# Solar-powered weeding bed, eight rows

**Who needs it, and why**
Organic vegetable growers weed by hand, bent double. They need a self-propelled bed on which eight people lie face down and weed eight rows at once. It is sold through farm-machinery dealers, who set it to each grower's rows.

**The work**
- Eight people of 90 kg; rows 750 mm apart; each place shifts 80 mm either way
- Lying surface at most 450 mm above the soil
- Clears crop of 140 mm while weeding and 330 mm while travelling
- Creeps, and travels at 1 km/h; climbs 10 % on soft soil, fully laden
- Turns within a 12.5 m circle
- Stays upright with any part of the crew aboard, even all on one side
- One weeder steers lying down; every weeder can stop it from their place
- Shade for at least four places

**Power**
- 48 V system, about 2,200 W of rated drive power
- Eight hours a day; recharges overnight from the yard's mains

**Moving and storing**
- Passes a 3.7 m gateway and a 2.8 m high shed door; fits a 5.2 m trailer deck
- At most 1,400 kg empty
- One person makes it ready for the road, with no more than 160 N by hand

**Constraints**
- Sun, rain, dust and mud; electrics to IP54
- ISO 4254-1 for guards, ISO 13850 for emergency stops
- Wheels of the common farm pattern: five M14 bolts on a 140 mm circle, 94 mm centre bore
- Serviced by the grower with ordinary tools

**Business**
- 12 a year, to order; a mid-priced machine
- The maker is a small farm-machinery builder with machining, welding, sheet-metal, woodworking and paint shops. Local suppliers offer castings, forgings, cutting, gears, mouldings, sewing and electronics.

**Design reasoning**

## What eight riders ask of the ground

The riders weigh 720 kg. I plan for 1,100 kg empty, so 1,820 kg laden.

- **Pull:** taking 10 % rolling resistance and a 10 % slope, 0.2 × 1,820 × 9.81 = 3.6 kN.
- **Lopsided crew:** four riders on one side, their couches set fully outward, average 1,600 mm from the middle. They move the centre of mass 360 × 1,600 / 1,460 = 395 mm sideways.
- **Crop:** wheels and uprights must run between the rows. Whatever crosses a row must clear it.

## Three wheels and a beam that rises

One wheel runs in the middle, 3,550 mm ahead of two rear wheels on a 3,000 mm track. The centre of mass lies an estimated 1.7 m behind the front axle, where the support is about 700 mm wide on each side. That covers the lopsided crew.

| Question | Chosen | Alternative, and why it loses |
|---|---|---|
| Wheels | Three | Four on a stiff frame: one lifts on uneven soil, so it needs a rocking axle and a second steered wheel |
| Raising the riders | Parallelogram, 600 mm links | A simple hinged frame of that length tilts them asin(250/600) = 25° |
| Beam across the rows | Two folding wings | One piece is 5.8 m wide and misses the gateway |
| Steering lock | 60° | 45° needs a 13.9 m circle |
| Wheel drive | Gear motor and chain | Two 290 N m gear motors driving directly pull 2 × 290 / 0.32 = 1.8 kN, half the need |

The backbone is a 200 × 100 × 5 tube. The laden bed, about 1,095 kg, puts some 5.1 kN of its weight on the front wheel. Over 3.0 m to the rear gussets that is 15 kN m, or 100 MPa on 152 cm³.

## Driving and steering at a creep

Each 1 kW motor and its gearbox give 290 N m at 25 rpm. The chain runs from 15 to 38 teeth; 680 N m is left at the wheel after losses. Both wheels pull 2 × 680 / 0.32 = 4.25 kN, at 1.2 km/h. On a 10 % slope the spring brakes must hold 0.1 × 1,980 × 9.81 × 0.32 / 2 = 311 N m at each wheel, with the machine at 1,260 kg empty. Their torque isn't specified yet and must be settled with the supplier.

The wheel load stays off the gearbox. One hub design, with taper bearings 32010 X and 30207, serves three wheels and the kingpin. Shims set its end play.

A self-locking 4,500 N actuator steers through a 260 mm arm. At full lock its lever is 130 mm, giving 585 N m against an estimated 490 N m of tyre scrub.

## Weeding without hanging people on an actuator

One actuator pulls a 700 mm lever that straddles the backbone. With the bed down its effective lever is 684 mm, so it needs 10.7 kN × 600 / 684 = 9.4 kN; it gives 16 kN. The lift uses 298.5 mm of its 300 mm stroke.

The links' torque tube crosses the rows, so it sits 500 mm from the fixed pivot and clears 375 mm when raised. At mid-link it would clear only about 290 mm.

Lowered, the levers rest on two adjustable M16 screws in a bridge over the backbone, and the actuator is unloaded. A hood covers the levers and their stop. Raised, the crew still hang on the actuator alone. A mechanical lock must hold the levers there, and this need is missed. The links then reach 545 mm forward, so the lock must bear 10.7 kN × 545 / 684 = 8.5 kN if it acts in the actuator's line. Its place, its strength and how it is set and freed from outside the hood are to be worked out; the hood may have to grow.

## Wings, couches and reach

Three riders outboard of a mast, at their widest setting, bend the 120 × 120 × 5 beam with 883 × (0.475 + 1.225 + 1.975) = 3.2 kN m, or 38 MPa.

A wing hinges above the beam and rests on a stop screw 130 mm below the hinge. Two riders and the wing's own weight make 1.95 kN m, so hinge and stop each take 15 kN. One lock pin holds the wing either down or folded. A gas spring takes about 240 of the empty wing's 446 N m, which leaves 206 / 1.455 = 142 N at the handle.

Each couch is clamped round the beam by four M10 bolts. Acetal sleeves on the bolts keep a loosened couch from cocking. Head and shin rests slide in the couch rails.

## Sun, batteries and stopping

Three 450 W modules form the roof. Two batteries store 2 × 25.6 × 120 = 6.1 kWh. They stand in a box ahead of the front axle, with the electrics on a shelf behind them.

The control station lies between the two middle head rests. Pull cords run under all eight riders, and none crosses a hinge. They trip a safety relay that drops two contactors and the brakes. Leads run inside the backbone to keyed sockets; outside it they are tied to the tubes, with loops where parts move.

## Pieces for twelve machines a year

Twelve a year pays for no dies or moulds, so most shapes are flat, bent, sawn or turned.

| Pieces | Material | Process, and what it asks |
|---|---|---|
| Chassis, fork, lift, beams, couch frames, portal | S355 | Sawn tube and laser-cut plate, welded; pivot bores finished after welding |
| Hubs | C45 | Turned from hollow bar in two set-ups |
| Stub axles, kingpin | 42CrMo4 | Turned from bar |
| Guards | S235 | Laser-cut, bent or rolled, welded |
| Battery box and lid | DC01, 2 and 3 mm | Laser-cut, bent, welded |
| Headers, valances | Aluminium 5052 | Laser-cut; valances bent |
| Couch boards and foam | Plywood, foam | Routed |
| Curtains, screens | Coated fabric | Cut flat; curtains sewn from two widths |
| Control board | FR4 | Etched and fitted with components |

Bearings, wheels, gear motors, chains, actuators, gas springs, modules and switchgear are bought. Steel weldments are painted, apart from the zinc-plated rests.

## Building and servicing it

1. Weld and coat the frames.
2. Fit sockets and leads, then drives, hubs and steering.
3. Pin on the lift and row beam, set the stops, then add wings and couches.
4. Fold and lock each wing, and pin on its gas spring at full length.
5. Fit the box, portal, roof and cloth.

The chain guard's upper half lifts off with the wheel in place. Slots and a jack screw take up chain wear.

## Check against the brief

- **Riders and rows:** met in layout, eight of 90 kg at 750 mm; the rear beam's strength under them is open, as told below.
- **Shift of 80 mm:** met by six places, with 100 mm. Missed by the middle pair, which go only 40 mm inward; at 100 mm a rising couch would pass the lift hood with a gap of about 12 mm. For 80 mm, their inner stops must move 40 mm, their clamps loosen by hand, and the lift stay blocked until both couches are back at 40 mm. At 80 mm the backbone's side is 375 − 80 − 50 = 245 mm from a rider's middle, while broad shoulders, taken as 520 mm, need 260 mm; whether they clear it at 40 mm is to be tried.
- **Lying height:** met, 399 mm.
- **Crop:** drawn with 162 mm over the rows lowered and 375 mm raised, but not shown laden. Lowered, 22 mm is left for tyre squash, sinking wheels and the beam's sag, which must be worked out. If they take more, the stops must hold the bed higher; the lying height has 51 mm to spare.
- **Speed:** met, 1.2 km/h.
- **Slope:** not shown; at 1,260 kg empty it needs 3.9 kN of the 4.25 kN, a 9 % margin that rests on a guessed rolling resistance. That must be measured on soft soil; above about 12 % the chain needs a larger reduction. Grip is to be tested: the driven wheels carry only half the weight and need a friction of about 0.4.
- **Turning:** met on geometry, 11.2 m; the steering's thin force margin is to be tested.
- **Lopsided crew:** met by estimate.
- **Steering and stopping from the couches:** met in layout; ISO 13850 to be tested.
- **Guards to ISO 4254-1:** to be tested.
- **Shade:** met for the middle four only with the side curtains drawn, since the roof ends 1,140 mm from the middle and covers just half of the outer two; the wing places have none.
- **Power:** met, a 48 V class system with about 2.2 kW of drives.
- **Eight hours:** to be tested; at an estimated 600 W they take 4.8 kWh.
- **Recharging:** met with a separate mains charger in the yard, since the machine carries only the socket for it; 25 A at 57 V takes about five hours.
- **Gateway, door, trailer deck:** met, the deck for length only, at 3.31 m folded, 2.54 m high and 4.62 m long. The rear tyres stand 3.17 m wide overall, so the trailer's deck must be that wide too, and the load may need a wide-load permit. Does the buyer have such a trailer?
- **Mass:** met by estimate. The plan is 1,100 kg; the drawn pieces add up to nearer 1,260 kg.
- **Folding force:** 142 N, to be tested.
- **IP54:** to be tested. An open 6 mm drain in the box would fail, since not even a 1 mm wire may enter; a rubber plug rated IP54 closes it, and the grower pulls it out from below to let water off.
- **Wheel pattern:** met, five M14 bolts on 140 mm and a 94 mm bore.
- **Ordinary tools:** met for chain, guards and couches. Missed by the hubs, whose slotted nuts take a hook spanner and whose shims are picked with a dial gauge; they need a hexagon nut with a split pin, which sets the bearings by hand without spacer or shims.
- **Volume:** met without dedicated tooling.
- **Price:** not costed; parts and hours must be priced before release.

Two weak spots remain. The rear beam's wall beside its welds bears an estimated 200 MPa standing and 230 MPa braking, so the first machine needs strain gauges there. The welds' fatigue life must also be worked out, and the wall thickened if it falls short. Wind on drawn curtains isn't calculated; tipping and the portal's bolts must be worked out for it, and the curtains may need fastenings that let go first.

The model that follows doesn't have the raised bed's lock, the middle couches' changes or the hubs' new nuts yet. All of these and both weak spots must be settled before release.

design.py (build123d, millimetres) builds the pieces and their assembly, and ends with product, the parts list, where each made piece names the folder of its shop programs. Its other words: bodies: what moves as one, the first standing still; joins: how the copies of a body hold; joints: a tree, each at 0 in the pose drawn; stops: copies that meet at the end of a range; loops: pins that close a linkage; couples: gears, screws, belts and cables; rolls: how it runs on the floor; cables: drawn only; order: each copy with the way it comes from, and how far; show: about six seconds of the product at work; along: threaded on before the wire is fixed; carries: the load of its use; yearly: how many are made in a year; spec: the ratings, loads, sizes and flows of such a product; drives: what moves each axis; tools: tool points with their payload. Part 1 of 5:

FILE: design.py
"""Solar weeding bed for eight rows. x runs across, y to the rear, z up; the origin lies on the soil under the front axle."""
import math

from build123d import *


# Layout
ROWS, ROW_PITCH = 8, 750
ROW_SHIFT, MIDDLE_SHIFT = 100, 40  # the middle couches stop short of the backbone, which they rise beside
FRONT_WHEEL, REAR_WHEEL = dict(d=740, w=180, rim=406, rim_w=152, lugs=20), dict(d=640, w=165, rim=330, rim_w=140, lugs=18)
WHEELBASE, TRACK = 3550, 3000
AXLE_Z, REAR_AXLE_Z = FRONT_WHEEL["d"] / 2, REAR_WHEEL["d"] / 2
FRONT_Y, REAR_Y = 760, 2930  # the two portals
MIDDLE_Y = (FRONT_Y + REAR_Y) / 2
SIDES = (-1, 1)

# Tubes: width, depth, wall. Walls
BACKBONE, BEAM, ARM, TORQUE, LINK, LINK_ARM = (200, 100, 5), (120, 120, 5), (80, 80, 4), (80, 80, 5), (100, 60, 4), (120, 80, 5)
LEG, TOP_RAIL, TIE, PURLIN, RAIL = (60, 60, 3), (120, 60, 3), (40, 40, 2), (60, 40, 2), (30, 30, 2)
BLOCK, HEAVY, PLATE, LIGHT, THIN, SHEET = 20, 12, 10, 8, 5, 2  # plate thicknesses
SLIP = 0.3  # play of a cut hole or notch round what is welded into it

# Chassis
BACKBONE_FALL, BACKBONE_Y, BACKBONE_END = 5, 250, 3430
DECK_Z, NOSE_Y, NOSE_HALF, CHEEK_Z = 1010, -230, 100, 855
REAR_BEAM_Y, REAR_BEAM_Z = 3330, 460  # 450 behind a shin rest that is drawn out and lifted: feet that overhang by 250 stay 200 clear
REAR_TOP = REAR_BEAM_Z + BEAM[0] / 2
BEAM_PLAY, BEAM_CORNER = 1, 8  # the plates round the rear beam take a tube to EN 10219 at its largest, with its sharpest corners
GUSSET_UNDER, JAW, JAW_FLARE = 30, (105, 40, 15), 140  # the gussets' width under that beam; length, root and tip of the link brackets' jaws on it
ARM_Z, ARM_END, ARM_FLANGE = 925, 1075, (140, 150)  # the arms that carry the portal pass over the heads and heels of lifted weeders
FOOT, FOOT_BOLTS, FOOT_HOLE = (-225, 42), (-200, -130), 20  # measured outward from a leg; the holes take up 4 of welding error each way
WHEEL_ARM_L, WHEEL_ARM_Z = 260, 450
TOW_X, TOW_Y = 1150, 600  # eyes for winching and lashing, two on the rear beam and one under the backbone

# Hub unit, measured along its axis from the face of the plate that carries it. Inside
HUB_START, HUB_SHOULDER, HUB_FLANGE, HUB_FACE, HUB_END = 30, 44, 154, 170, 200
HUB_D, HUB_FLANGE_D, HUB_BORE, CUP_SHOULDER, SPROCKET_PILOT = 120, 180, 64, 72, 90
WHEEL_PCD, WHEEL_BORE, WHEEL_BOLTS, DISC_T = 140, 94, 5, 8  # farm wheel 5 x 140 x 94, M14
SPROCKET_PCD, SPROCKET_SCREWS = 104, 10  # M8 of class 12.9, zinc-flake coated
AXLE_FLANGE_D, AXLE_FLANGE_T, AXLE_PCD, COLLAR_D = 120, 16, 94, 60
INNER_BEARING = dict(bore=50, od=80, width=20, cone=20, cup=15.5, race=15.75, lean=14.2, rollers=23, roller=7, apex=-119.8, reach=133.3)  # 32010 X
OUTER_BEARING = dict(bore=35, od=72, width=18.25, cone=17, cup=15, race=13.9, lean=12, rollers=17, roller=8.7, apex=-117.4, reach=129.4)  # 30207
INNER_SEAT, OUTER_SEAT, THREAD_START, AXLE_END = 42, 150, 166, 184
INNER_CUP = INNER_SEAT + INNER_BEARING["width"]
END_PLAY, BEARING_SHIM = 0.05, (35, 45, 1)  # shims DIN 988 are picked for each hub, 1 to 1.7 in all, to leave 0.03 to 0.1 of end play
NUT_SEAT = OUTER_SEAT + OUTER_BEARING["width"] + END_PLAY
SLIDING, PRESSED = 0.02, 0.03  # off a shaft under a cone, and off a bore round a cup
WHEEL_LEG_X = TRACK / 2 - HUB_FACE

# Chain drive 16B-1
CHAIN_PITCH, CHAIN_LINKS, CHAIN_ROLLER, BIG_TEETH, SMALL_TEETH, TOOTH_W = 25.4, 54, 15.88, 38, 15, 15
BIG_R, SMALL_R = (CHAIN_PITCH / 2 / math.sin(math.pi / n) for n in (BIG_TEETH, SMALL_TEETH))
CHAIN_C = 340
for _ in range(8):  # the centre distance at which the chain closes
    CHAIN_LEAN = math.asin((BIG_R - SMALL_R) / CHAIN_C)
    CHAIN_RUN = (CHAIN_LINKS - (BIG_TEETH + SMALL_TEETH) / 2 - (BIG_TEETH - SMALL_TEETH) * CHAIN_LEAN / math.pi) / 2
    CHAIN_C = CHAIN_RUN * CHAIN_PITCH / math.cos(CHAIN_LEAN)
CHAIN_PLANE = HUB_SHOULDER - TOOTH_W / 2
GEARBOX_BOLTS, GEARBOX_SHAFT, GEARBOX_DEPTH = 110, 40, 120
TAKE_UP, LET_DOWN = 30, 2  # the gearbox's slots, and what of them lies below its place with a new chain; the rest takes up two links
SLOT_C = CHAIN_C + TAKE_UP / 2 - LET_DOWN
JACK_OUT, JACK_GAP, JACK_L = 25, 14, 60  # the screw under the gearbox that tightens the chain
GUARD_R, GUARD_TOP_R, GUARD_DEPTH, GUARD_SPLIT, HOOD_GAP = 180, 105, 62, 235, 1
GUARD_SCREWS, HOOD_SCREWS = [(212, -40), (212, 40)], [(350, -92), (350, 92)]  # the hood's screws stand above the tyre

# Steering
FORK_Z, FORK_HALF, RIB_GAP, RIB_DEPTH = DECK_Z - HUB_FACE, 85, 130, 60
KINGPIN_SEAL, KINGPIN_D, BOSS_START, BOSS_L, BOSS_D, KEY = 32, 30, 205, 90, 56, (8, 7, 80)
STEER, STEER_ARM, STEER_ARM_ANGLE, STEER_STROKE = 60, 260, 110, 450
STEER_UNIT = dict(shut=650, eye=32, bore=16.2, rod=30, tube=50, gear=66, offset=60)
STEER_Z = FORK_Z + BOSS_START + 32
OUTRIGGER_Z, POST_TOP = 880, 1110
DOUBLER = (200, 170, 15)  # under the outrigger, from corner to corner of the backbone's wall
END_WASHER, MAGNET_CARRIER, MAGNET_SCREWS, MAGNET_GAP = (44, 3), (32, 9), [(0, -9), (0, 9)], 2  # the two screws clock the magnet to the keys
SENSOR_Z, SENSOR_SCREWS, BRACKET_Y = FORK_Z + BOSS_START + BOSS_L + END_WASHER[1] + MAGNET_CARRIER[1] + MAGNET_GAP, 50, (-135, -110)

# Pivots: pins of 20 in flanged bushes, and the actuators' clevises.
PIN_D, BUSH_D, BUSH_FLANGE, SLEEVE_D, SLEEVE_L, FORK_GAP = 20, 23, 1.5, 40, 70, 80
PIN_GRIP = FORK_GAP + 2 * PLATE
PIVOT_SHIM = (20, 28, 3)  # shims DIN 988 each side of an eye, 0 to 6 as the weldments turn out
CLEVIS_D, CLEVIS_GAP, LUG_REACH = 16, 34, 45
CLIP_SHIM = 3  # shims DIN 988 under each circlip, 0 to 6: a welded fork may turn out 3 over or under its width
PIVOT_PIN = dict(d=PIN_D, grip=PIN_GRIP + CLIP_SHIM, head=(30, 5), groove=(19, 1.3), shim=PIVOT_SHIM)  # grooves to DIN 471
ACTUATOR_PIN = dict(d=CLEVIS_D, grip=CLEVIS_GAP + 2 * LIGHT + CLIP_SHIM, head=(24, 4), groove=(15.2, 1.1), shim=(CLEVIS_D, 22, CLIP_SHIM))
PIN_PLAY, PIN_FLOAT, PIN_TAIL = 0.05, 0.7, 6

# Lift
BEAM_Y, BEAM_Z = 2000, 240
BEAM_TOP = BEAM_Z + BEAM[0] / 2
LINK_X, LINK_L, LINK_END, PIVOT_Y, LOWER_Z, UPPER_Z = 750, 600, 45, 2770, 220, 500
MAST_Y = PIVOT_Y - LINK_L
TORQUE_Y = MAST_Y + 100  # near the links' moving end: lifted, the tube clears a crop of 375
LINK_ARM_Y = PIVOT_Y + 100
LIFT, LEVER, LEVER_GAP = 250, 700, BACKBONE[1] + 2 * PLATE  # the lever reaches up both sides of the backbone, and is pulled from behind
LIFT_UNIT = dict(shut=520, eye=46, bore=25.2, rod=44, tube=70, gear=86, offset=80)
LIFT_PIN = dict(d=25, grip=LEVER_GAP + 2 * PLATE + CLIP_SHIM, head=(34, 5), groove=(23.9, 1.3), shim=(25, 35, CLIP_SHIM))
LIFT_SPACER = (32, 3, (LEVER_GAP - LIFT_UNIT["eye"] - 4) / 2)  # tube, wall, length
LIFT_ANGLE = math.degrees(math.asin(LIFT / LINK_L))
LIFT_STROKE = 2 * LEVER * math.sin(math.radians(LIFT_ANGLE / 2))
LEVER_Y, LEVER_Z = PIVOT_Y - LIFT_STROKE / 2, LOWER_Z + LEVER * math.cos(math.radians(LIFT_ANGLE / 2))
ANCHOR_Y = LEVER_Y + LIFT_STROKE + LIFT_UNIT["shut"]
# The lowered bed stands on two screws in a bridge over the backbone, not on the actuator. They are set 12 either way, which takes up the welding errors
LIFT_STOP_Y, LIFT_STOP_X, LIFT_STOP_UP, LIFT_STOP_REACH = 2490, (LEVER_GAP + PLATE) / 2, BACKBONE[0] / 2 + 32, 38
LIFT_GUARD_SIDE = [(2340, 597), (2340, 850), (2560, 985), (2990, 985), (2990, 540)]  # inside of the hood over lever and stop
LIFT_GUARD_HALF, LIFT_GUARD_NOTCH, NOTCH_TOPS = LEVER_GAP / 2 + PLATE + 25, BACKBONE[1] + 6, (830, 962)  # a finger's room beside the lever
LIFT_GUARD_SCREWS = [(2375, 55), (2950, -20)]  # behind the front axle, and above the backbone's axis

# Wings
HINGE_X, HINGE_RISE, BEAM_END, WING_END, FOLD = 1500, 40, 1445, 2885, 100
HINGE_Z = BEAM_TOP + HINGE_RISE
LOCK_R, LOCK_ANGLE, LOCK_D, STOP_DROP = 62, 95, 12.2, 30  # one pin locks a wing both lowered and folded
GAS_SPRING = dict(length=743, stroke=300, rod=14, tube=28, body=340, end=47.5)  # from pin to pin; each clevis is set 2.5 either way on its thread
GAS_CLEVIS = dict(square=20, gap=10, slot=20, beyond=12, shank=40)  # DIN 71752 G 10 x 20
GAS_PIN, GAS_EYE, GAS_EYE_R = dict(d=10, grip=GAS_CLEVIS["square"], head=(14, 3), groove=(9.6, 1.1)), 10.2, 15
SPRING_Y, SPRING_FOOT_Z, SPRING_CRANK = BEAM_Y + BEAM[0] / 2 + 42, 235, (125, -102)  # the crank is a radius and an angle about the hinge
HANDLE_D, HANDLE_R, HANDLE_L, HANDLE_OUT, HANDLE_Z = 16, 32, 125, 70, 280

# Stop cords and control station. Each cord runs straight from its switch to a tensioner, and none crosses a hinge
CORD_D, CORD_Y, CORD_ARM_L, CORD_ARM_X = 4, 1480, 480, (1410, 2855)
WING_SWITCH_X, SWITCH_Z, CENTRE_ARM_L = 1590, 220, 960
BEAM_GLAND_X, BEAM_SOCKET_X = 40, 1360
STATION, STATION_Y, TRAY_T, TRAY_LIP, TRAY_NOSE = (220, 90, 70), 1105, 3, 25, 30
TRAY_MAGNET, MAGNET_FOOT, TRAY_SCREWS = (40, 16, 25), (64, 4), 52  # it tells the station that it lies on its tray
TRAY_MAGNET_Y = STATION_Y - STATION[0] / 2 - 3 - TRAY_MAGNET[1] / 2

# Couch, measured from the top of the row beam
SADDLE, CLAMP_BOLTS, CLAMP_WINDOW = (200, 170), (160, 141), (80, 90)  # the bolts are drawn to 20 N m
GUIDE_ROLLER = (10.5, 20, 50)  # on each bolt; a loosened couch rolls along the beam's faces and doesn't cock
RAIL_X, RAIL_Y, RAIL_L, KNOB_INSET = 85, -190, 1220, 40
BOARD_T, FOAM_T, FOAM_EDGE, CLOTH = 18, 40, 12, 1
PAD = [(120, -770), (175, -520), (175, 200), (150, 420)]  # half the outline
BOW_D, BOW_WALL, BOW_R, BOW_L, BOW_OUT, BOW_IN = 25, 2, 50, 400, 200, 80
BOARD_SCREW_Y = RAIL_L / 2 - (BOW_L - BOW_OUT) - BOW_IN - 4.75  # the screw's head stops the bow
REST, REST_HIGH, REST_LOW, REST_T = (280, 70), 52, 26, 3
BOARD_Z = PLATE + RAIL[0]
BOW_Z = BOARD_Z - RAIL[2] - BOW_D / 2
ROW_X = [(k - (ROWS - 1) / 2) * ROW_PITCH for k in range(ROWS)]
ROW_TRAVEL = [[s * (MIDDLE_SHIFT if -ROW_PITCH < s * x < 0 else ROW_SHIFT) for s in SIDES] for x in ROW_X]
ROW_STOPS = [x + end + s * (SADDLE[0] / 2 + 4.25) for x, travel in zip(ROW_X, ROW_TRAVEL) for s, end in zip(SIDES, travel)]

# Portal
LEAN, LEG_TOP_X, HEAD_Z, HEAD_HALF, TIE_Z = 27, 380, 2290, 415, 1940
FOOT_Z, BASE_Z = ARM_Z + LEG[0] / 2 + HEAVY + PLATE, 540  # the legs end inside the curtains, which are measured along them from BASE_Z
COS, SIN, TAN = (f(math.radians(LEAN)) for f in (math.cos, math.sin, math.tan))
LEG_L = (HEAD_Z - LEG[0] / 2 - FOOT_Z) / COS
FOOT_X, BASE_X = (LEG_TOP_X + (HEAD_Z - LEG[0] / 2 - z) * TAN for z in (FOOT_Z, BASE_Z))
FACE_Y, PORTAL_L = FRONT_Y - LEG[0] / 2, REAR_Y - FRONT_Y + LEG[0]
TOP_RAIL_X, TOP_RAIL_Z = 370, HEAD_Z + LEG[0] / 2 + TOP_RAIL[0] / 2
BEARER_BOLTS = (-25, 25)
HEAD_SCREWS, TIE_SCREWS = (-330, -110, 110, 330), (-440, -220, 0, 220, 440)
RIVET_HOLE, RIVET_SEAT = 9, (10, 0.6)  # rivet nuts M6, their heads sunk flush
HEADER_LOW, BATTEN, ROLL_D, ROLL_L, ROLL_DROP = 1830, (25, 5, 940), 50, 1920, 120
SCREEN_W, HALF_TURNS, WIND = (940, 1900), 9, 0.6  # a screen widens like the portal, and unrolls to the legs' feet
VALANCE_T, VALANCE_TOP, VALANCE_SCREW_Z, VALANCE_LOW, VALANCE_SCREWS = 1.5, 2425, 2400, 1665, (-480, 0, 480)
VALANCE_W = PORTAL_L / 2 - 5
CURTAIN_TOP, HEM, STRAP_AT, STRAP_W, WAIST_CUT, CORNER_R, PLEAT_R = 1705, 40, 930, 25, 4, 20, 4
TAPE = (2, 1060, 25)  # hook and loop, inside a valance
# A curtain's fans of pleats reach so far at the strap, at the top and at the hem
SIDE_FAN, FRONT_FAN, PLEATS, PLEAT_DEPTH = (50, 550, 100), (145, 60, 380), 7, 0.42
FOLDS, FOLD_DEPTH, FOLD_PITCH, FOLD_R = 6, 165, 11, 4  # gathered behind the leg; drawn out, they reach the middle of the roof at every height
FLAP = [(60, 0), (500, -430), (860, 0)]  # along a curtain's free edge from the strap, and off it
HEM_ROLL_X, HEM_ROLL_TOP, HEM_ROLL_L, HEM_TIE = 1055, 620, 330, (STRAP_W, 1.5, 220)

# Roof
MODULE, MODULE_GAP, MODULES, ROOF_Y, ROOF_Z = (2280, 990, 35), 20, 3, 2130, 2500
PURLIN_X, BEARER_TIP = 750, 30
MODULE_Y = [ROOF_Y + (k - (MODULES - 1) / 2) * (MODULE[1] + MODULE_GAP) for k in range(MODULES)]
MODULE_BOLT_Y = [y + s * (MODULE[1] / 2 - 17) for y in MODULE_Y for s in SIDES]
PURLIN_L = MODULE_BOLT_Y[-1] - MODULE_BOLT_Y[0] + 50
REFLECTOR_AT = (MODULE[0] / 2 - 55, MODULE[1] / 2 - 16)

# Blue box, in side view
BOX_W, BOX_FRONT, BOX_BACK, BOX_LOW, BOX_HIGH, BOX_SEAM = 720, -730, NOSE_Y - PLATE, 500, 970, 757
BOX_FLOOR = [(BOX_FRONT, BOX_LOW), (-530, BOX_LOW), (BOX_BACK, 700)]
SEAL, LID_GAP, CHEEK_END = (16, 6), 4.2, 35  # the lid squeezes a foam strip by 30 %, and its screws clamp it to nuts that stand in the gap
LID = [(BOX_FRONT - LID_GAP, BOX_SEAM), (BOX_FRONT - LID_GAP, 795), (-688, 876), (BOX_BACK, BOX_HIGH + LID_GAP)]
LID_SCREWS = [(-640, 820), (-330, 937)]
NUT_BAR, BOX_BOLT_X, BOX_BOLT_Z, BOX_BOLT_PITCH = (40, 220), 333, 840, 180
BOX_BOLTS = [(s * BOX_BOLT_X, BOX_BOLT_Z + k * BOX_BOLT_PITCH / 2) for s in SIDES for k in SIDES]
CLINCH_HOLE = 8.75  # for clinch nuts M6
VENT, VENT_Z, OUTLET_Z = (170, 70), 545, 788  # the air leaves by a second vent above the shelf, in the back wall
SIDE_REFLECTOR = (-590, 600)
LATCH_W, LATCH_LOW, LATCH_SCREWS, KEEPER = 36, 653, (662, 740), (20, 12, 9)  # the keeper stands 3 above the lid's edge
KEEPER_Z = BOX_SEAM + 3 + KEEPER[1] / 2

# Inside the box
ENTRY, ENTRY_Z, ENTRY_SCREWS, ENTRY_X, LEVELS = (116, 88), 902, 136, 42, (868, 885, 902, 919, 936)
SHELF_Y, SHELF_Z, SHELF_W, SHELF_T, SHELF_SCREWS = -395, 711, 280, 4, [(-430, 734), (-290, 734)]
BATTERY, BATTERY_X, BATTERY_Y, POLE_X = (330, 172, 260), 173, -628, 130
TIE_RODS, TIE_ROD_Y, TIE_ROD_L = (-346, 0, 346), -675, 290
STOP_AT, STOP_SCREWS, SWITCH_AT, SWITCH_D, SWITCH_EARS = (-490, 788), [(-20, -27), (20, 27)], (-360, 812), 48, [(-32, 0), (32, 0)]
CHARGE_AT, CHARGE_SCREWS = (-286, 800), [(0, -22), (0, 22)]
# Units on the shelf: length, width, height and the number of terminals along the top
CONTROLLER, CHARGER, CONVERTER, CONTACTOR = (150, 90, 45, 7), (180, 120, 65, 3), (110, 60, 35, 3), (90, 50, 70, 4)
FUSE_BLOCK, MAIN_FUSE, SAFETY_RELAY, SOLAR_SWITCH = (200, 50, 35, 11), (128, 36, 35, 3), (150, 24, 95, 9), (80, 30, 70, 2)
RESISTOR, TERMINAL_STRIP, FEED_BLOCK = (60, 24, 20, 2), (100, 30, 35, 3), (110, 50, 35, 5)
UNITS = {"Motor controller-1": (CONTROLLER, -255, -312), "Motor controller-2": (CONTROLLER, 245, -312), "Solar charger-1": (CHARGER, -245, -455),
         "Converter-1": (CONVERTER, -80, -495), "Contactor-1": (CONTACTOR, 50, -495), "Contactor-2": (CONTACTOR, 118, -358), "Fuse block-1": (FUSE_BLOCK, -10, -415),
         "Main fuse-1": (MAIN_FUSE, 185, -505), "Safety relay-1": (SAFETY_RELAY, 205, -440), "Solar isolator-1": (SOLAR_SWITCH, -122, -372),
         "Precharge resistor-1": (RESISTOR, 133.5, -295), "Terminal strip-1": (TERMINAL_STRIP, -122, -325), "Feed block-1": (FEED_BLOCK, 225, -392)}
UNIT_FOOT, UNIT_EAR = 4, 14
BOARD, BOARD_Y, BOARD_HOLES, STANDOFF, SOCKET_H = (130, 90, 1.6), -320, (120, 80), 10, 7.7
# Plugs on the control board: x, y, ways
PLUGS = {"supply": (-44, 37, 2), "left brake": (-22, 37, 2), "contactor": (0, 37, 2), "right brake": (22, 37, 2), "coil supply": (44, 37, 2),
         "bus": (-46, -37, 3), "station": (-10, -37, 11), "angle": (26, -37, 3), "stop": (44, -37, 2)}
# Connectors: the coupling's thread and pitch, the thread in the panel, and their outside
HEAVY_PLUG = dict(thread=40, pitch=1.5, panel=32, hex=41, barrel=32, body=46, end=105, bore=20)
POWER_PLUG = dict(thread=23, pitch=1, panel=20, hex=25, barrel=24, body=27, end=75, bore=14)
SIGNAL_PLUG = dict(thread=12, pitch=1, panel=20, hex=25, barrel=16, body=16, end=55, bore=3)
# Sockets in the backbone: distance behind the front axle, level of the cable, side (0 is underneath) and connector
EXITS = {"steering": (590, 1, 1, POWER_PLUG), "solar": (900, 1, -1, HEAVY_PLUG), "station": (1400, 0, 0, SIGNAL_PLUG), "cord": (1740, 0, 0, SIGNAL_PLUG)}
ACCESS_D, ACCESS = 50, [(EXITS["steering"][0], -1), (EXITS["solar"][0], 1), (1570, -1)]  # plugged holes across from them, to hook the draw wire
MOTOR_CABLES, OUTDOOR_D, SOLAR_D, OFF_TUBE = [(-5, 13), (20, 7)], 9, 12, 0.5  # height on the rear beam and diameter: power, encoder
GLAND_D, GROMMET_D, LANE_X, DECK_SOCKET, SOLAR_LANE = 20, 12, 14, (60, -165), 18
# The plate on the backbone's rear end: sockets of the motors, the lift and the encoders
REAR_SOCKETS = [((-18, -52), HEAVY_PLUG), ((18, -4), HEAVY_PLUG), ((-18, 50), POWER_PLUG), ((-26, 0), SIGNAL_PLUG), ((24, 48), SIGNAL_PLUG)]
REAR_WINDOW, REAR_SCREWS = (76, 146), (66, 170)

X, Y, Z = Vector(1, 0, 0), Vector(0, 1, 0), Vector(0, 0, 1)
UP, DOWN = (Align.CENTER, Align.CENTER, Align.MIN), (Align.CENTER, Align.CENTER, Align.MAX)


# ---------------------------------------------------------------- helpers

def at(point, z=Z, x=None):
    """A place: its origin, and where the piece's z and x point."""
    return Plane(origin=point, x_dir=x, z_dir=z).location


def side_view(x, y=0, z=0):
    """The place of a plate that is drawn in (y, z); its thickness runs toward +x."""
    return at((x, y, z), X, Y)


def front_view(y, x=0, z=0):
    """The place of a plate that is drawn in (x, z); its thickness runs toward -y."""
    return at((x, y, z), -Y, X)


def handed(s, x, y, z, t=PLATE):
    """The place of a plate on side s that is drawn in (outward, z); y is its rear face."""
    return at((s * x, y - (t if s < 0 else 0), z), -Y * s, X * s)


def copies(piece, places):
    return [place * piece for place in places]


def both_ends(place, length):
    """The two mouths of a tube, z pointing out."""
    return [place * at((0, 0, 0), -Z, X), place * Pos(0, 0, length)]


def fork_of(x, gap, t, y=0, z=0):
    """Two plates in side view, a gap apart about x."""
    return [side_view(x - gap / 2 - t, y, z), side_view(x + gap / 2, y, z)]


def polar(r, angle):
    return r * math.cos(math.radians(angle)), r * math.sin(math.radians(angle))


def ring(pcd, count, z=0, start=0):
    return [Pos(*polar(pcd / 2, start + 360 * k / count), z) for k in range(count)]


def grid(size):
    return [(a * size[0] / 2, b * size[1] / 2) for a in SIDES for b in SIDES]


def outline(*corners):
    """A polygon; a third number rounds that corner."""
    with BuildSketch() as shape:
        with BuildLine():
            Polyline(*[c[:2] for c in corners], close=True)
        make_face()
        for x, y, r in (c for c in corners if len(c) == 3):
            fillet(shape.vertices().sort_by_distance((x, y, 0))[0], r)
    return shape.sketch if shape.sketch.faces()[0].normal_at().Z > 0 else Sketch([-shape.sketch.faces()[0]])


def both_halves(half):
    """The corners of an outline that is symmetric about x = 0."""
    return [*half, *((-c[0], *c[1:]) for c in reversed(half))]


def egg(big, small, apart):
    """Two circles on the x axis, and their tangents."""
    angle = math.degrees(math.acos((big - small) / apart))
    (a, b), (c, d) = polar(big, angle), polar(small, angle)
    with BuildSketch() as shape:
        with BuildLine():
            ThreePointArc((a, b), (-big, 0), (a, -b))
            Line((a, -b), (apart + c, -d))
            ThreePointArc((apart + c, -d), (apart + small, 0), (apart + c, d))
            Line((apart + c, d), (a, b))
        make_face()
    return shape.sketch


def turned(profile):
    """A body of revolution about z, from (radius, z) corners."""
    with BuildPart() as body:
        with BuildSketch(Plane.XZ):
            add(outline(*profile))
        revolve(axis=Axis.Z)
    return body.part


def box_tube(size, length, start=0, end=0):
    """A length of square or flat tube along z, with its ends mitred across the width."""
    w, h, wall = size
    with BuildPart() as tube:
        with BuildSketch(Plane.XY.offset(-w)):
            RectangleRounded(w, h, 2 * wall)
            RectangleRounded(w - 2 * wall, h - 2 * wall, wall, mode=Mode.SUBTRACT)
        extrude(amount=length + 2 * w)
        split(bisect_by=Plane((0, 0, 0), z_dir=(-math.tan(math.radians(start)), 0, 1)), keep=Keep.TOP)
        split(bisect_by=Plane((0, 0, length), z_dir=(-math.tan(math.radians(end)), 0, 1)), keep=Keep.BOTTOM)
    return tube.part


def strip(view, corners, t, width):
    """A folded strip through corners in the plane view, its metal to their left, its bends of one thickness inside."""
    points = [Vector(*c) for c in corners]
    ways = [(b - a).normalized() for a, b in zip(points, points[1:])]
    angles = [math.degrees(math.atan2(a.cross(b).Z, a.dot(b))) for a, b in zip(ways, ways[1:])]
    back = [0, *((2 * t if a > 0 else t) * math.tan(math.radians(abs(a) / 2)) for a in angles), 0]
    flats = [(b - a).length - back[k] - back[k + 1] for k, (a, b) in enumerate(zip(points, points[1:]))]
    along = view.x_dir * ways[0].X + view.y_dir * ways[0].Y
    return dict(plane=Plane(view.from_local_coords(points[0]), along, view.z_dir.cross(along)), flats=flats, bends=[(a, t) for a in angles], t=t, width=width)


def walk(sheet):
    """The plane at the start of each flat of a folded strip, and the one in the middle of each bend."""
    here, starts, middles = sheet["plane"].location, [], []
    for flat, (angle, r) in zip(sheet["flats"], sheet["bends"]):
        centre = r + sheet["t"] if angle > 0 else -r
        starts.append(here)
        middles.append(here * Pos(flat, 0, centre) * Rot(0, -angle / 2, 0) * Pos(0, 0, -centre))
        here = here * Pos(flat, 0, centre) * Rot(0, -angle, 0) * Pos(0, 0, -centre)
    return [Plane(p) for p in (*starts, here)], [Plane(p) for p in middles]


def folded(sheet):
    """The solid of a folded strip."""
    starts, middles = walk(sheet)
    edge = -sheet["width"] / 2
    with BuildPart() as part:
        with BuildLine(mode=Mode.PRIVATE) as section:
            for z in (0, sheet["t"]):
                ends = [[p.from_local_coords((u, edge, z)) for u in (0, flat)] for p, flat in zip(starts, sheet["flats"])]
                for a, b in ends:
                    Line(a, b)
                for (_, a), middle, (b, _) in zip(ends, middles, ends[1:]):
                    ThreePointArc(a, middle.from_local_coords((0, edge, z)), b)
            for p, u in ((starts[0], 0), (starts[-1], sheet["flats"][-1])):
                Line(p.from_local_coords((u, edge, 0)), p.from_local_coords((u, edge, sheet["t"])))
        extrude(Face(Wire(section.edges())), amount=sheet["width"], dir=sheet["plane"].y_dir)
    return part.part


def on_leg(out, up):
    """(x, z) of a point that lies out from a leg's axis and up along it from its base."""
    return BASE_X + out * COS - up * SIN, BASE_Z + out * SIN + up * COS


def leg_x(out, z):
    """x at height z of a line that runs along a leg, out from its axis."""
    return BASE_X + out / COS - (z - BASE_Z) * TAN


# ---------------------------------------------------------------- places that several pieces share

FALL = math.radians(BACKBONE_FALL)
BACKBONE_Z = DECK_Z - BACKBONE[0] / 2 / math.cos(FALL)
BACKBONE_L = (BACKBONE_END - BACKBONE_Y) / math.cos(FALL)
ASTERN, SQUARE_UP = Vector(0, math.cos(FALL), -math.sin(FALL)), Vector(0, math.sin(FALL), math.cos(FALL))
ON_BACKBONE = at((0, BACKBONE_Y, BACKBONE_Z), ASTERN, SQUARE_UP)


def backbone_z(y):
    return BACKBONE_Z - (y - BACKBONE_Y) * math.tan(FALL)


def on_wall(y, s, up=0):
    """A place on the backbone's side s (0 is underneath), in the backbone's own axes."""
    along = (y - BACKBONE_Y) / math.cos(FALL)
    return at((up, s * BACKBONE[1] / 2, along), Y * s, Z) if s else at((-BACKBONE[0] / 2, 0, along), -X, Y)


def exit_of(name):
    y, level, s, _ = EXITS[name]
    return on_wall(y, s, LEVELS[level] - BACKBONE_Z)


WHEEL_HUBS = [at((HUB_FACE, 0, AXLE_Z), -X, Z), *(at((s * WHEEL_LEG_X, WHEELBASE, REAR_AXLE_Z), X * s, Z) for s in SIDES)]
DRIVEN_HUBS, KINGPIN = WHEEL_HUBS[1:], at((0, 0, FORK_Z), Z, Y)
HUBS = [*WHEEL_HUBS, KINGPIN]
GEARBOXES = [hub * Pos(CHAIN_C, 0, -HEAVY) for hub in DRIVEN_HUBS]
BIG_PHASE = 90 - math.degrees(CHAIN_LEAN)
SMALL_PHASE = BIG_PHASE - (math.ceil(CHAIN_RUN) - CHAIN_RUN) * 360 / SMALL_TEETH
PINIONS = [hub * Pos(CHAIN_C, 0, CHAIN_PLANE) * Rot(0, 0, SMALL_PHASE) for hub in DRIVEN_HUBS]

STEER_PIN = Vector(*polar(STEER_ARM, STEER_ARM_ANGLE), STEER_Z)
STEER_ANCHOR = (Vector(*polar(STEER_ARM * math.cos(math.radians(STEER)), STEER_ARM_ANGLE), STEER_Z)
                + Vector(*polar(STEER_UNIT["shut"] + STEER_STROKE / 2, STEER_ARM_ANGLE - 90)))
STEER_WAY, STEER_OUT = (STEER_PIN - STEER_ANCHOR).normalized(), (STEER_PIN - STEER_ANCHOR).length - STEER_UNIT["shut"]
STEER_ACTUATOR = at(STEER_ANCHOR, STEER_WAY, Z.cross(STEER_WAY))
ON_STEER_ARM = at((0, 0, STEER_Z), Z, Vector(*polar(1, STEER_ARM_ANGLE)))
POST_X = STEER_ANCHOR.X + LUG_REACH + ARM[0] / 2
OUTRIGGER_X = BACKBONE[1] / 2 + DOUBLER[2]
OUTRIGGER_L = round(POST_X + ARM[0] / 2 - OUTRIGGER_X) + 10
LIFT_ACTUATOR = at((0, ANCHOR_Y, LEVER_Z), -Y, Z)
LIFT_STOP_FACE = Vector(0, LIFT_STOP_Y, backbone_z(LIFT_STOP_Y)) + SQUARE_UP * LIFT_STOP_UP
LIFT_GUARD = strip(Plane.YZ, LIFT_GUARD_SIDE, SHEET, 2 * LIFT_GUARD_HALF)
LIFT_GUARD_HOLES = [on_wall(y, s, up) for s in SIDES for y, up in LIFT_GUARD_SCREWS]
# Middles of the clevises, z toward the pin's head: steering at chassis and fork, lift at chassis and lever
CLEVISES = [at(STEER_ANCHOR, Z, X), at(STEER_PIN, Z, X), *(at((0, y, LEVER_Z), X, -Y) for y in (ANCHOR_Y, LEVER_Y))]
HINGES = [at((s * HINGE_X, BEAM_Y, HINGE_Z), -Y * s, X * s) for s in SIDES]  # x outward, y up
# Middles of the pivots, z toward the pin's head: lower links at chassis and mast, upper links likewise, wings
PIVOTS = [*(at((s * LINK_X, y, z), X * s, Y * s) for z in (LOWER_Z, UPPER_Z) for y in (PIVOT_Y, MAST_Y) for s in SIDES), *HINGES]
# A gas spring's foot lies where the spring, at full length, reaches the folded wing
SPRING_PIN, FOLDED_PIN = (polar(SPRING_CRANK[0], SPRING_CRANK[1] + angle) for angle in (0, FOLD))
SPRING_FOOT = (HINGE_X + FOLDED_PIN[0] - math.sqrt(GAS_SPRING["length"] ** 2 - (HINGE_Z + FOLDED_PIN[1] - SPRING_FOOT_Z) ** 2), SPRING_FOOT_Z)
SPRING_TOP = (HINGE_X + SPRING_PIN[0], HINGE_Z + SPRING_PIN[1])
BEAM_FRONT, BEAM_BACK = BEAM_Y - BEAM[0] / 2, BEAM_Y + BEAM[0] / 2
CORD_ARMS = [at((x, BEAM_FRONT, BEAM_Z), -Y, Z) for x in sorted(s * x for s in SIDES for x in CORD_ARM_X)]
SWITCHES = [at((x, BEAM_FRONT, SWITCH_Z), -Y, Z) for x in (-WING_SWITCH_X, 0, WING_SWITCH_X)]  # on top of their arms
CORD_HOLE, CORD_RISE = BEAM_FRONT - CORD_Y, BEAM_Z - SWITCH_Z
TRAY = strip(Plane.XZ, [(x * (STATION[1] / 2 + 2 * TRAY_T + 1), z) for x, z in ((-1, TRAY_LIP), (-1, 0), (1, 0), (1, TRAY_LIP))], TRAY_T, STATION[0] + TRAY_NOSE)
TRAY_Y = STATION_Y - TRAY_NOSE / 2

COUCHES = [Pos(x, BEAM_Y, BEAM_TOP) for x in ROW_X]
HEAD_ENDS = [couch * Pos(0, RAIL_Y, 0) for couch in COUCHES]  # about the middle of the rails, the end at -y
FOOT_ENDS = [end * Rot(0, 0, 180) for end in HEAD_ENDS]
ENDS = HEAD_ENDS + FOOT_ENDS
BOW = Pos(0, -RAIL_L / 2 - BOW_OUT, BOW_Z)
ON_BOW = BOW * Pos(0, 15, BOW_D / 2)

HALVES = [Location(), Pos(0, 2 * MIDDLE_Y, 0) * Rot(0, 0, 180)]  # the portal is the same when turned end for end
LEGS = [at((s * BASE_X, y, BASE_Z), (-s * SIN, 0, COS), (s * COS, 0, SIN)) for y in (FRONT_Y, REAR_Y) for s in SIDES]
FEET = [at((s * FOOT_X, y, FOOT_Z), Z, X * s) for y in (FRONT_Y, REAR_Y) for s in SIDES]
VALANCE_Y = [MIDDLE_Y + s * (PORTAL_L - VALANCE_W) / 2 for s in SIDES]
VALANCE_OUT, CURTAIN_RAIL_UP = LEG[0] / 2 + RAIL[0], CURTAIN_TOP + RAIL[0] / 2
TIE_HALF = leg_x(-LEG[0] / 2, TIE_Z)
REFLECTORS = [Pos(s * REFLECTOR_AT[0], MODULE_Y[-1] + REFLECTOR_AT[1], ROOF_Z) for s in SIDES]

WALL_X = BOX_W / 2
LID_WAY = (Vector(*LID[-2]) - Vector(*LID[-1])).normalized()
SHELL = strip(Plane.YZ, [(BOX_FRONT, 785), *BOX_FLOOR, (BOX_BACK, BOX_HIGH), (BOX_BACK + 25 * LID_WAY.X, BOX_HIGH + 25 * LID_WAY.Y)], SHEET, BOX_W - 2 * SHEET)
LID_TOP = strip(Plane.YZ, LID, SHEET, BOX_W + 2 * LID_GAP)
SHELF = strip(Plane.XZ, [(x * (WALL_X - SHEET - SLIP), SHELF_Z + z) for x, z in ((-1, 38), (-1, -SHELF_T), (1, -SHELF_T), (1, 38))], SHELF_T, SHELF_W)
SENSOR_BRACKET = strip(Plane.YZ, [(BRACKET_Y[0] - 14, DECK_Z + HEAVY), (BRACKET_Y[1], DECK_Z + HEAVY), (BRACKET_Y[1], SENSOR_Z + 14), (28, SENSOR_Z + 14)], 3, 70)
VALANCE = strip(Plane.XZ, [(TOP_RAIL_X + TOP_RAIL[1] / 2, VALANCE_TOP),
                           (TOP_RAIL_X + TOP_RAIL[1] / 2, BASE_Z + (leg_x(VALANCE_OUT, BASE_Z) - TOP_RAIL_X - TOP_RAIL[1] / 2) / TAN),
                           on_leg(VALANCE_OUT, VALANCE_LOW)], VALANCE_T, VALANCE_W)
CURTAIN_OUT, CURTAIN_FRONT = VALANCE_OUT - TAPE[0] - CLOTH, -LEG[0] / 2 - SHEET - 1.5
SCREEN = dict(plane=Plane((0, FACE_Y - SHEET, TIE_Z + 15), -Z, -Y), flats=[32, ROLL_DROP, *[CLOTH] * HALF_TURNS],
              bends=[(10, 10), *((180, ROLL_D / 2 + k * WIND) for k in reversed(range(HALF_TURNS)))], t=CLOTH, width=SCREEN_W[0], far_width=SCREEN_W[1])
ROLL_AT = walk(SCREEN)[0][-1].from_local_coords((0, 0, CLOTH + ROLL_D / 2))
HEM_ROLL = dict(plane=Plane((0, CLOTH, 0), -Z, -Y), flats=[78, 2], bends=[(320, 28)], t=CLOTH, width=HEM_ROLL_L)
GUARD_LEAN = math.degrees(math.asin((GUARD_R - GUARD_TOP_R) / SLOT_C))
GUARD_RUN = SLOT_C * math.cos(math.radians(GUARD_LEAN))
GUARD_LOW = (GUARD_SPLIT - (GUARD_R + SHEET) * math.sin(math.radians(GUARD_LEAN))) / math.cos(math.radians(GUARD_LEAN))
GUARD_BAND = dict(plane=Plane(Rot(0, 0, -GUARD_LEAN) * at((GUARD_LOW, GUARD_R + SHEET, GUARD_DEPTH / 2), -Y, -X)),
                  flats=[GUARD_LOW] * 2, bends=[(180 + 2 * GUARD_LEAN, GUARD_R)], t=SHEET, width=GUARD_DEPTH)
HOOD_BAND = dict(plane=Plane(Rot(0, 0, GUARD_LEAN) * at((GUARD_LOW + HOOD_GAP, -GUARD_R - SHEET, GUARD_DEPTH / 2), Y, X)),
                 flats=[GUARD_RUN - GUARD_LOW - HOOD_GAP] * 2, bends=[(180 - 2 * GUARD_LEAN, GUARD_TOP_R)], t=SHEET, width=GUARD_DEPTH)


def unit_screws(size):
    """The screws of a unit on the shelf, in its ears."""
    return [(s * (size[0] - UNIT_EAR) / 2, y) for s in SIDES for y in ((-size[1] / 2 + 12, size[1] / 2 - 12) if size[1] > 80 else (0,))]


def terminals(size):
    """x of each terminal along a unit's top."""
    step = (size[0] - 2 * UNIT_EAR) / size[3]
    return [(k - (size[3] - 1) / 2) * step for k in range(size[3])]


UNIT_SCREWS = [(x + a, y + b) for size, x, y in UNITS.values() for a, b in unit_screws(size)]
BOARD_SCREWS = [(a, BOARD_Y + b) for a, b in grid(BOARD_HOLES)]
BOARD_TOP = SHELF_Z + STANDOFF + BOARD[2]


# ---------------------------------------------------------------- chassis

def make_backbone():
    with BuildPart() as backbone:
        add(box_tube(BACKBONE, BACKBONE_L, -BACKBONE_FALL, -BACKBONE_FALL))
        for name, (*_, size) in EXITS.items():
            with Locations(exit_of(name)):
                Hole(size["panel"] / 2, BACKBONE[2] + 1)  # M20 and M32 x 1.5 for sockets
        with Locations(*LIFT_GUARD_HOLES):
            Hole(3, BACKBONE[2] + 1)
        with Locations(*[on_wall(*hole) for hole in ACCESS]):
            Hole(ACCESS_D / 2, BACKBONE[2] + 1)
        with Locations(on_wall(BACKBONE_END - 10, 0)):
            Hole(5, BACKBONE[2] + 1)  # drain
    return backbone.part


def make_backbone_cap():
    """The harness is drawn through its window."""
    with BuildPart() as cap:
        with BuildSketch():
            RectangleRounded(BACKBONE[1], BACKBONE[0], 2 * BACKBONE[2])
            RectangleRounded(*REAR_WINDOW, 15, mode=Mode.SUBTRACT)
        extrude(amount=PLATE)
        with GridLocations(*REAR_SCREWS, 2, 2):
            Hole(3)
    return cap.part


def make_socket_plate():
    with BuildPart() as plate:
        with BuildSketch():
            RectangleRounded(BACKBONE[1], BACKBONE[0], 2 * BACKBONE[2])
        extrude(amount=THIN)
        for point, size in REAR_SOCKETS:
            with Locations(point):
                Hole(size["panel"] / 2)
        with GridLocations(*REAR_SCREWS, 2, 2):
            Hole(3.3)
    return plate.part


def make_rear_beam():
    with BuildPart() as beam:
        add(box_tube(BEAM, 2 * (WHEEL_LEG_X - HEAVY)))
        with Locations(*[at((-BEAM[0] / 2, 0, z), -X) for z in (200, 2 * (WHEEL_LEG_X - HEAVY) - 200)]):
            Hole(5, BEAM[2] + 1)  # drains
    return beam.part


def beam_window():
    """The opening in a plate that rests on the rear beam and lies against its front; drawn about the middle of that beam."""
    with BuildSketch() as window:
        with Locations((BEAM_PLAY / 2, -BEAM_PLAY / 2)):
            RectangleRounded(BEAM[0] + BEAM_PLAY, BEAM[1] + BEAM_PLAY, BEAM_CORNER)
    return window.sketch


def make_gusset():
    """Ties the backbone to the rear beam, and is welded all round that beam."""
    low, end = -BEAM[0] / 2 - GUSSET_UNDER, BACKBONE_END - REAR_BEAM_Y - 5
    top = lambda y: backbone_z(REAR_BEAM_Y + y) + 70 - REAR_BEAM_Z
    with BuildPart() as gusset:
        with BuildSketch():
            add(outline((-end, low, 30), (end, low, 30), (end, top(end), 15), (-330, top(-330), 25), (-330, top(-330) - 140, 25)))
            add(beam_window(), mode=Mode.SUBTRACT)
        extrude(amount=PLATE)
    return gusset.part


def make_anchor_ear():
    """Laps on a gusset and holds the lift actuator."""
    with BuildPart() as ear:
        with BuildSketch():
            add(outline((-175, -275, 15), (-25, -290, 15), (42, 38, 34), (-28, 38, 34), (-175, -190, 20)))
        extrude(amount=PLATE)
        Hole(LIFT_PIN["d"] / 2)
    return ear.part


def make_lift_stop():
    """Bridges the backbone and carries both stop screws."""
    wall, top, half = (BACKBONE[1] + SLIP) / 2, BACKBONE[0] / 2, LIFT_STOP_X + 20
    with BuildPart() as bridge:
        with BuildSketch():
            add(outline(*both_halves([(wall, top, 9), (wall, top - 35), (wall + 15, top - 35, 5), (half, top, 20), (half, LIFT_STOP_UP + 20, 15)])))
        extrude(amount=BLOCK)
        with Locations(*[(s * LIFT_STOP_X, LIFT_STOP_UP) for s in SIDES]):
            Hole(8)
    return bridge.part


def make_link_arm():
    """Reaches forward from the rear beam, between the feet of two weeders."""
    with BuildPart() as arm:
        add(box_tube(LINK_ARM, REAR_BEAM_Y - BEAM[0] / 2 - LINK_ARM_Y))
    return arm.part


def make_link_bracket():
    """Laps on a link arm and carries the two links of one side."""
    y, z, half, top = LINK_ARM_Y - PIVOT_Y, REAR_BEAM_Z - LOWER_Z, LINK_ARM[0] / 2 - 3 * LINK_ARM[2], UPPER_Z - LOWER_Z + 40
    face, (reach, root, tip) = REAR_BEAM_Y - BEAM[0] / 2 - PIVOT_Y, JAW
    jaw = lambda s: [(face - JAW_FLARE, z + s * half, 60), (face, z + s * (BEAM[0] / 2 + root), 30), (face + reach, z + s * (BEAM[0] / 2 + tip), 8)]
    with BuildPart() as bracket:
        with BuildSketch():
            add(outline((-40, -40, 35), (45, -40, 30), (y + 50, z - half, 30), *jaw(-1), *reversed(jaw(1)), (y, z + half, 30), (40, top, 35), (-40, top, 35)))
            with Locations((REAR_BEAM_Y - PIVOT_Y, z)):
                add(beam_window(), mode=Mode.SUBTRACT)
        extrude(amount=PLATE)
        with Locations((0, 0), (0, UPPER_Z - LOWER_Z)):
            Hole(PIN_D / 2)
        with Locations((35, (UPPER_Z - LOWER_Z) / 2)):
            Hole(35)
    return bracket.part


def make_tow_eye():
    with BuildPart() as eye:
        with BuildSketch():
            add(outline(*both_halves([(40, 0), (36, 80, 34)])))
        extrude(amount=HEAVY)
        with Locations((0, 42)):
            Hole(18)
    return eye.part


def make_wheel_leg():
    """Carries axle, gearbox and guard."""
    y, z = WHEELBASE - REAR_BEAM_Y, REAR_BEAM_Z - REAR_AXLE_Z
    with BuildPart() as leg:
        with BuildSketch():
            add(egg(GUARD_R + 8, GUARD_TOP_R + 8, SLOT_C))
            add(outline((z - 70, y + 70, 12), (z + 70, y + 70, 12), (z + 130, 0), (z - 130, 0)))
            with Locations((SLOT_C, 0)):
                SlotCenterToCenter(TAKE_UP, GEARBOX_SHAFT + 10, mode=Mode.SUBTRACT)
                with GridLocations(GEARBOX_BOLTS, GEARBOX_BOLTS, 2, 2):
                    SlotCenterToCenter(TAKE_UP, 11, mode=Mode.SUBTRACT)  # the gearbox slides here to tighten the chain
        extrude(amount=HEAVY)
        Hole((COLLAR_D + SLIP) / 2)
        with PolarLocations(AXLE_PCD / 2, 4, 45):
            Hole(6)
        with Locations(*GUARD_SCREWS, *HOOD_SCREWS):
            Hole(3)
    return leg.part


def make_axle_rib():
    """Leads the wheel's bending moment from the wheel leg into the arm."""
    with BuildPart() as rib:
        with BuildSketch():
            add(outline((-12, 0), (8 - ARM[0], 0), (8 - ARM[0], -70, 30), (-20, -170, 8), (0, -170), (0, -12)))
        extrude(amount=PLATE)
    return rib.part


def make_jack_lug():
    """Drawn about its screw, x toward the wheel leg."""
    with BuildPart() as lug:
        with BuildSketch():
            add(outline((-20, -20, 12), (JACK_OUT, -40), (JACK_OUT, 40), (-20, 20, 12)))
        extrude(amount=HEAVY)
        Hole(6)
    return lug.part


def make_wheel_arm():
    with BuildPart() as arm:
        add(box_tube(ARM, WHEEL_ARM_L))
    return arm.part


def foot_plate(t, hole):
    """Drawn about the foot of a leg, x outward."""
    with BuildPart() as foot:
        with BuildSketch():
            with Locations((sum(FOOT) / 2, 0)):
                RectangleRounded(FOOT[1] - FOOT[0], LEG[1], 6)
        extrude(amount=t)
        with Locations(*[(x, 0) for x in FOOT_BOLTS]):
            Hole(hole / 2)
    return foot.part


def make_foot_pad():
    return foot_plate(HEAVY, 12)


def make_leg_foot():
    return foot_plate(PLATE, FOOT_HOLE)


def leg_arm(start):
    """Runs outward from x = start under a leg's foot, with room for the tips of its bolts."""
    with BuildPart() as arm:
        add(box_tube(LEG, ARM_END - start))
        with Locations(*[at((LEG[0] / 2, 0, FOOT_X + x - start), X) for x in FOOT_BOLTS]):
            Hole(8, LEG[2] + 1)
    return arm.part


FRONT_ARM_X, REAR_ARM_X, STAY_L = BACKBONE[1] / 2 + LIGHT, LINK_X + LEG[0] / 2, REAR_BEAM_Y - REAR_Y + LEG[0]


def make_front_arm():
    return leg_arm(FRONT_ARM_X)


def make_rear_arm():
    return leg_arm(REAR_ARM_X)


def make_rear_stay():
    """From the top of a rear post forward to its arm."""
    with BuildPart() as stay:
        add(box_tube(LEG, STAY_L))
    return stay.part


def make_rear_post():
    with BuildPart() as post:
        add(box_tube(LEG, ARM_Z - LEG[0] / 2 - REAR_TOP))
    return post.part


def make_arm_flange():
    """Spreads a front arm's moment over the backbone's wall."""
    with BuildPart() as flange:
        with BuildSketch():
            RectangleRounded(*ARM_FLANGE, 15)
        extrude(amount=LIGHT)
    return flange.part

def make_nose_plate():
    """Closes the nose behind the steering hub."""
    with BuildPart() as plate:
        with BuildSketch():
            add(outline(*both_halves([(65, -BACKBONE[0] - 14, 10), (NOSE_HALF + 18, CHEEK_Z - DECK_Z - 12, 10), (NOSE_HALF + 18, 0)])))
            with Locations((0, ENTRY_Z - DECK_Z)):
                RectangleRounded(66, 104, 15, mode=Mode.SUBTRACT)  # cable way
        extrude(amount=HEAVY)
    return plate.part


def make_nose_cheek():
    with BuildPart() as cheek:
        with BuildSketch():
            add(outline((NOSE_Y, CHEEK_Z - DECK_Z), (BACKBONE_Y - HEAVY, CHEEK_Z - DECK_Z), (BACKBONE_Y - HEAVY, 0), (NOSE_Y, 0)))
        extrude(amount=LIGHT)
    return cheek.part


def make_nose_floor():
    """Closes the nose underneath, and leads the cheeks' load into the backbone."""
    with BuildPart() as floor:
        with BuildSketch():
            add(outline(*both_halves([(NOSE_HALF + 18, NOSE_Y), (NOSE_HALF + 18, BACKBONE_Y - HEAVY)])))
        extrude(amount=LIGHT)
        Hole(HUB_FLANGE_D / 2 + 3)
    return floor.part


def make_nose_deck():
    with BuildPart() as deck:
        with BuildSketch():
            add(outline(*both_halves([(NOSE_HALF + 18, NOSE_Y - 6, 8), (NOSE_HALF + 18, BACKBONE_Y - 6, 8)])))
        extrude(amount=HEAVY)
        Hole((WHEEL_BORE + SLIP) / 2)
        with PolarLocations(WHEEL_PCD / 2, WHEEL_BOLTS, 90):
            Hole(7.5)
        with Locations((-20, BRACKET_Y[0]), (20, BRACKET_Y[0])):
            Hole(3)
        with Locations(DECK_SOCKET):
            Hole(GLAND_D / 2)
    return deck.part


def make_box_carrier():
    """The blue box hangs on it."""
    with BuildPart() as carrier:
        with BuildSketch():
            add(outline(*both_halves([(WALL_X - 5, -285, 15), (WALL_X - 5, -55, 15), (190, -55, 40), (NOSE_HALF + 18, 0)])))
            with Locations((0, ENTRY_Z - DECK_Z)):
                RectangleRounded(ENTRY_SCREWS + 30, ENTRY[1] + 10, 12, mode=Mode.SUBTRACT)  # cable way
            with Locations((0, OUTLET_Z - DECK_Z)):
                RectangleRounded(VENT[0] + 10, VENT[1] + 10, 12, mode=Mode.SUBTRACT)
        extrude(amount=PLATE)
        with Locations(*[(x, z - DECK_Z) for x, z in BOX_BOLTS]):
            Hole(5.5)
    return carrier.part


def make_doubler():
    """Leads the outrigger's moments past the backbone's wall into its top and bottom."""
    with BuildPart() as doubler:
        with BuildSketch():
            RectangleRounded(*DOUBLER[:2], 30)
        extrude(amount=DOUBLER[2])
    return doubler.part


def make_outrigger():
    with BuildPart() as outrigger:
        add(box_tube(TORQUE, OUTRIGGER_L))
    return outrigger.part


def make_steering_post():
    with BuildPart() as post:
        add(box_tube(ARM, POST_TOP - OUTRIGGER_Z - TORQUE[0] / 2))
    return post.part


def make_actuator_lug():
    with BuildPart() as lug:
        with BuildSketch():
            add(outline((-17, -17, 15), (LUG_REACH, -24), (LUG_REACH, 24), (-17, 17, 15)))
        extrude(amount=LIGHT)
        Hole(CLEVIS_D / 2)
    return lug.part


# ---------------------------------------------------------------- hubs, fork and steering

HUB_OUTSIDE = [(SPROCKET_PILOT / 2 - 1, HUB_START), (SPROCKET_PILOT / 2 - 0.03, HUB_START + 1), (SPROCKET_PILOT / 2 - 0.03, HUB_SHOULDER), (HUB_D / 2 - 1, HUB_SHOULDER),
               (HUB_D / 2, HUB_SHOULDER + 1), (HUB_D / 2, HUB_FLANGE - 2), (HUB_D / 2 + 2, HUB_FLANGE), (HUB_FLANGE_D / 2 - 1, HUB_FLANGE), (HUB_FLANGE_D / 2, HUB_FLANGE + 1),
               (HUB_FLANGE_D / 2, HUB_FACE - 1), (HUB_FLANGE_D / 2 - 1, HUB_FACE), (WHEEL_BORE / 2 - 0.05, HUB_FACE), (WHEEL_BORE / 2 - 0.05, HUB_END - 2), (WHEEL_BORE / 2 - 2, HUB_END)]
HUB_INSIDE = [(INNER_BEARING["od"] / 2 + 1, HUB_START), ((INNER_BEARING["od"] - PRESSED) / 2, HUB_START + 1), ((INNER_BEARING["od"] - PRESSED) / 2, INNER_CUP),
              (CUP_SHOULDER / 2, INNER_CUP), (CUP_SHOULDER / 2, INNER_CUP + 8), (HUB_BORE / 2, INNER_CUP + 12), (HUB_BORE / 2, OUTER_SEAT), ((OUTER_BEARING["od"] - PRESSED) / 2, OUTER_SEAT),
              ((OUTER_BEARING["od"] - PRESSED) / 2, HUB_END - 1), (OUTER_BEARING["od"] / 2 + 1, HUB_END)]
SPROCKET_HOLE_DEPTH = 24


def make_hub():
    with BuildPart() as hub:
        add(turned(HUB_OUTSIDE + HUB_INSIDE[::-1]))
        with Locations(*ring(WHEEL_PCD, WHEEL_BOLTS, HUB_FACE)):
            Hole(7, HUB_FACE - HUB_FLANGE + 3)
        with Locations(*ring(SPROCKET_PCD, SPROCKET_SCREWS, HUB_SHOULDER)):
            Cylinder(4, SPROCKET_HOLE_DEPTH, align=UP, mode=Mode.SUBTRACT)
    return hub.part


INNER_R, OUTER_R = (INNER_BEARING["bore"] - SLIDING) / 2, (OUTER_BEARING["bore"] - SLIDING) / 2
SPINDLE = [(AXLE_FLANGE_D / 2 - 1, -HEAVY - AXLE_FLANGE_T), (AXLE_FLANGE_D / 2, 1 - HEAVY - AXLE_FLANGE_T), (AXLE_FLANGE_D / 2, -HEAVY - 1), (AXLE_FLANGE_D / 2 - 1, -HEAVY),
           (COLLAR_D / 2, -HEAVY), (COLLAR_D / 2, INNER_SEAT - 2), (COLLAR_D / 2 - 1, INNER_SEAT), (INNER_R, INNER_SEAT, 1), (INNER_R, INNER_CUP + 2),
           (INNER_R - 1, INNER_CUP + 6), (INNER_R - 1, OUTER_SEAT - 34), (OUTER_R, OUTER_SEAT - 18), (OUTER_R, AXLE_END - 1.2), (OUTER_R - 1.2, AXLE_END)]
BOSS_END = BOSS_START + BOSS_L
KINGPIN_END = [(KINGPIN_SEAL / 2, AXLE_END + 0.3), (KINGPIN_SEAL / 2, BOSS_START), ((KINGPIN_D - SLIDING) / 2, BOSS_START),
               ((KINGPIN_D - SLIDING) / 2, BOSS_END - 1.5), (KINGPIN_D / 2 - 1, BOSS_END - 0.5)]
KEY_Z, KEY_FLOOR, END_HOLE_DEPTH = BOSS_START + BOSS_L / 2, KINGPIN_D / 2 - 4, 16


def spindle(profile):
    """A flanged stub with two bearing seats and an M35 x 1.5 thread."""
    with BuildPart() as stub:
        add(turned([(0, profile[0][1]), *profile, (0, profile[-1][1])]))
        with Locations(*ring(AXLE_PCD, 4, -HEAVY, 45)):
            Hole(6.75, AXLE_FLANGE_T + 1)
    return stub.part


def make_stub_axle():
    return spindle(SPINDLE)


def make_kingpin():
    with BuildPart() as kingpin:
        add(spindle(SPINDLE[:-1] + KINGPIN_END))
        with BuildSketch(*[Plane((s * KEY_FLOOR, 0, KEY_Z), Z, X * s) for s in SIDES]):
            SlotOverall(KEY[2], KEY[0])  # two keyways DIN 6885, 8 x 7
        extrude(amount=KEY[1], mode=Mode.SUBTRACT)
        with Locations(*[(*p, KINGPIN_END[-1][1]) for p in MAGNET_SCREWS]):
            Hole(2.5, END_HOLE_DEPTH)
    return kingpin.part


SPACER_D, SPACER_NECK, SPACER_START, SPACER_END = 57, 44, INNER_SEAT + INNER_BEARING["cone"], NUT_SEAT - OUTER_BEARING["cone"] - BEARING_SHIM[2]
SPACER_OUTSIDE = [(SPACER_D / 2 - 0.3, SPACER_START), (SPACER_D / 2, SPACER_START + 0.3), (SPACER_D / 2, SPACER_END - 24), (SPACER_NECK / 2, SPACER_END - 10),
                  (SPACER_NECK / 2, SPACER_END - 0.3), (SPACER_NECK / 2 - 0.3, SPACER_END)]
SPACER_INSIDE = [(INNER_BEARING["bore"] / 2 + 0.1, SPACER_START), (INNER_BEARING["bore"] / 2 + 0.1, SPACER_END - 28),
                 (OUTER_BEARING["bore"] / 2 + 0.1, SPACER_END - 12), (OUTER_BEARING["bore"] / 2 + 0.1, SPACER_END)]


def make_bearing_spacer():
    """Stands between the two cones, 1 short: the shims on its end set their play, and the nut is then drawn tight."""
    return turned(SPACER_OUTSIDE + SPACER_INSIDE[::-1])


def hub_plate(shape):
    """A plate of the fork, with the holes for a stub at its origin."""
    with BuildPart() as plate:
        extrude(shape, amount=HEAVY)
        Hole((COLLAR_D + SLIP) / 2)
        with PolarLocations(AXLE_PCD / 2, 4, 45):
            Hole(6)
    return plate.part


def make_fork_crown():
    return hub_plate(outline((-80, -FORK_HALF, 20), (HUB_FACE + HEAVY - 5, -FORK_HALF), (HUB_FACE + HEAVY - 5, FORK_HALF), (-80, FORK_HALF, 20)))


def make_fork_leg():
    return hub_plate(outline(*both_halves([(FORK_HALF, -80, 30), (FORK_HALF, FORK_Z - HEAVY - AXLE_Z)])))
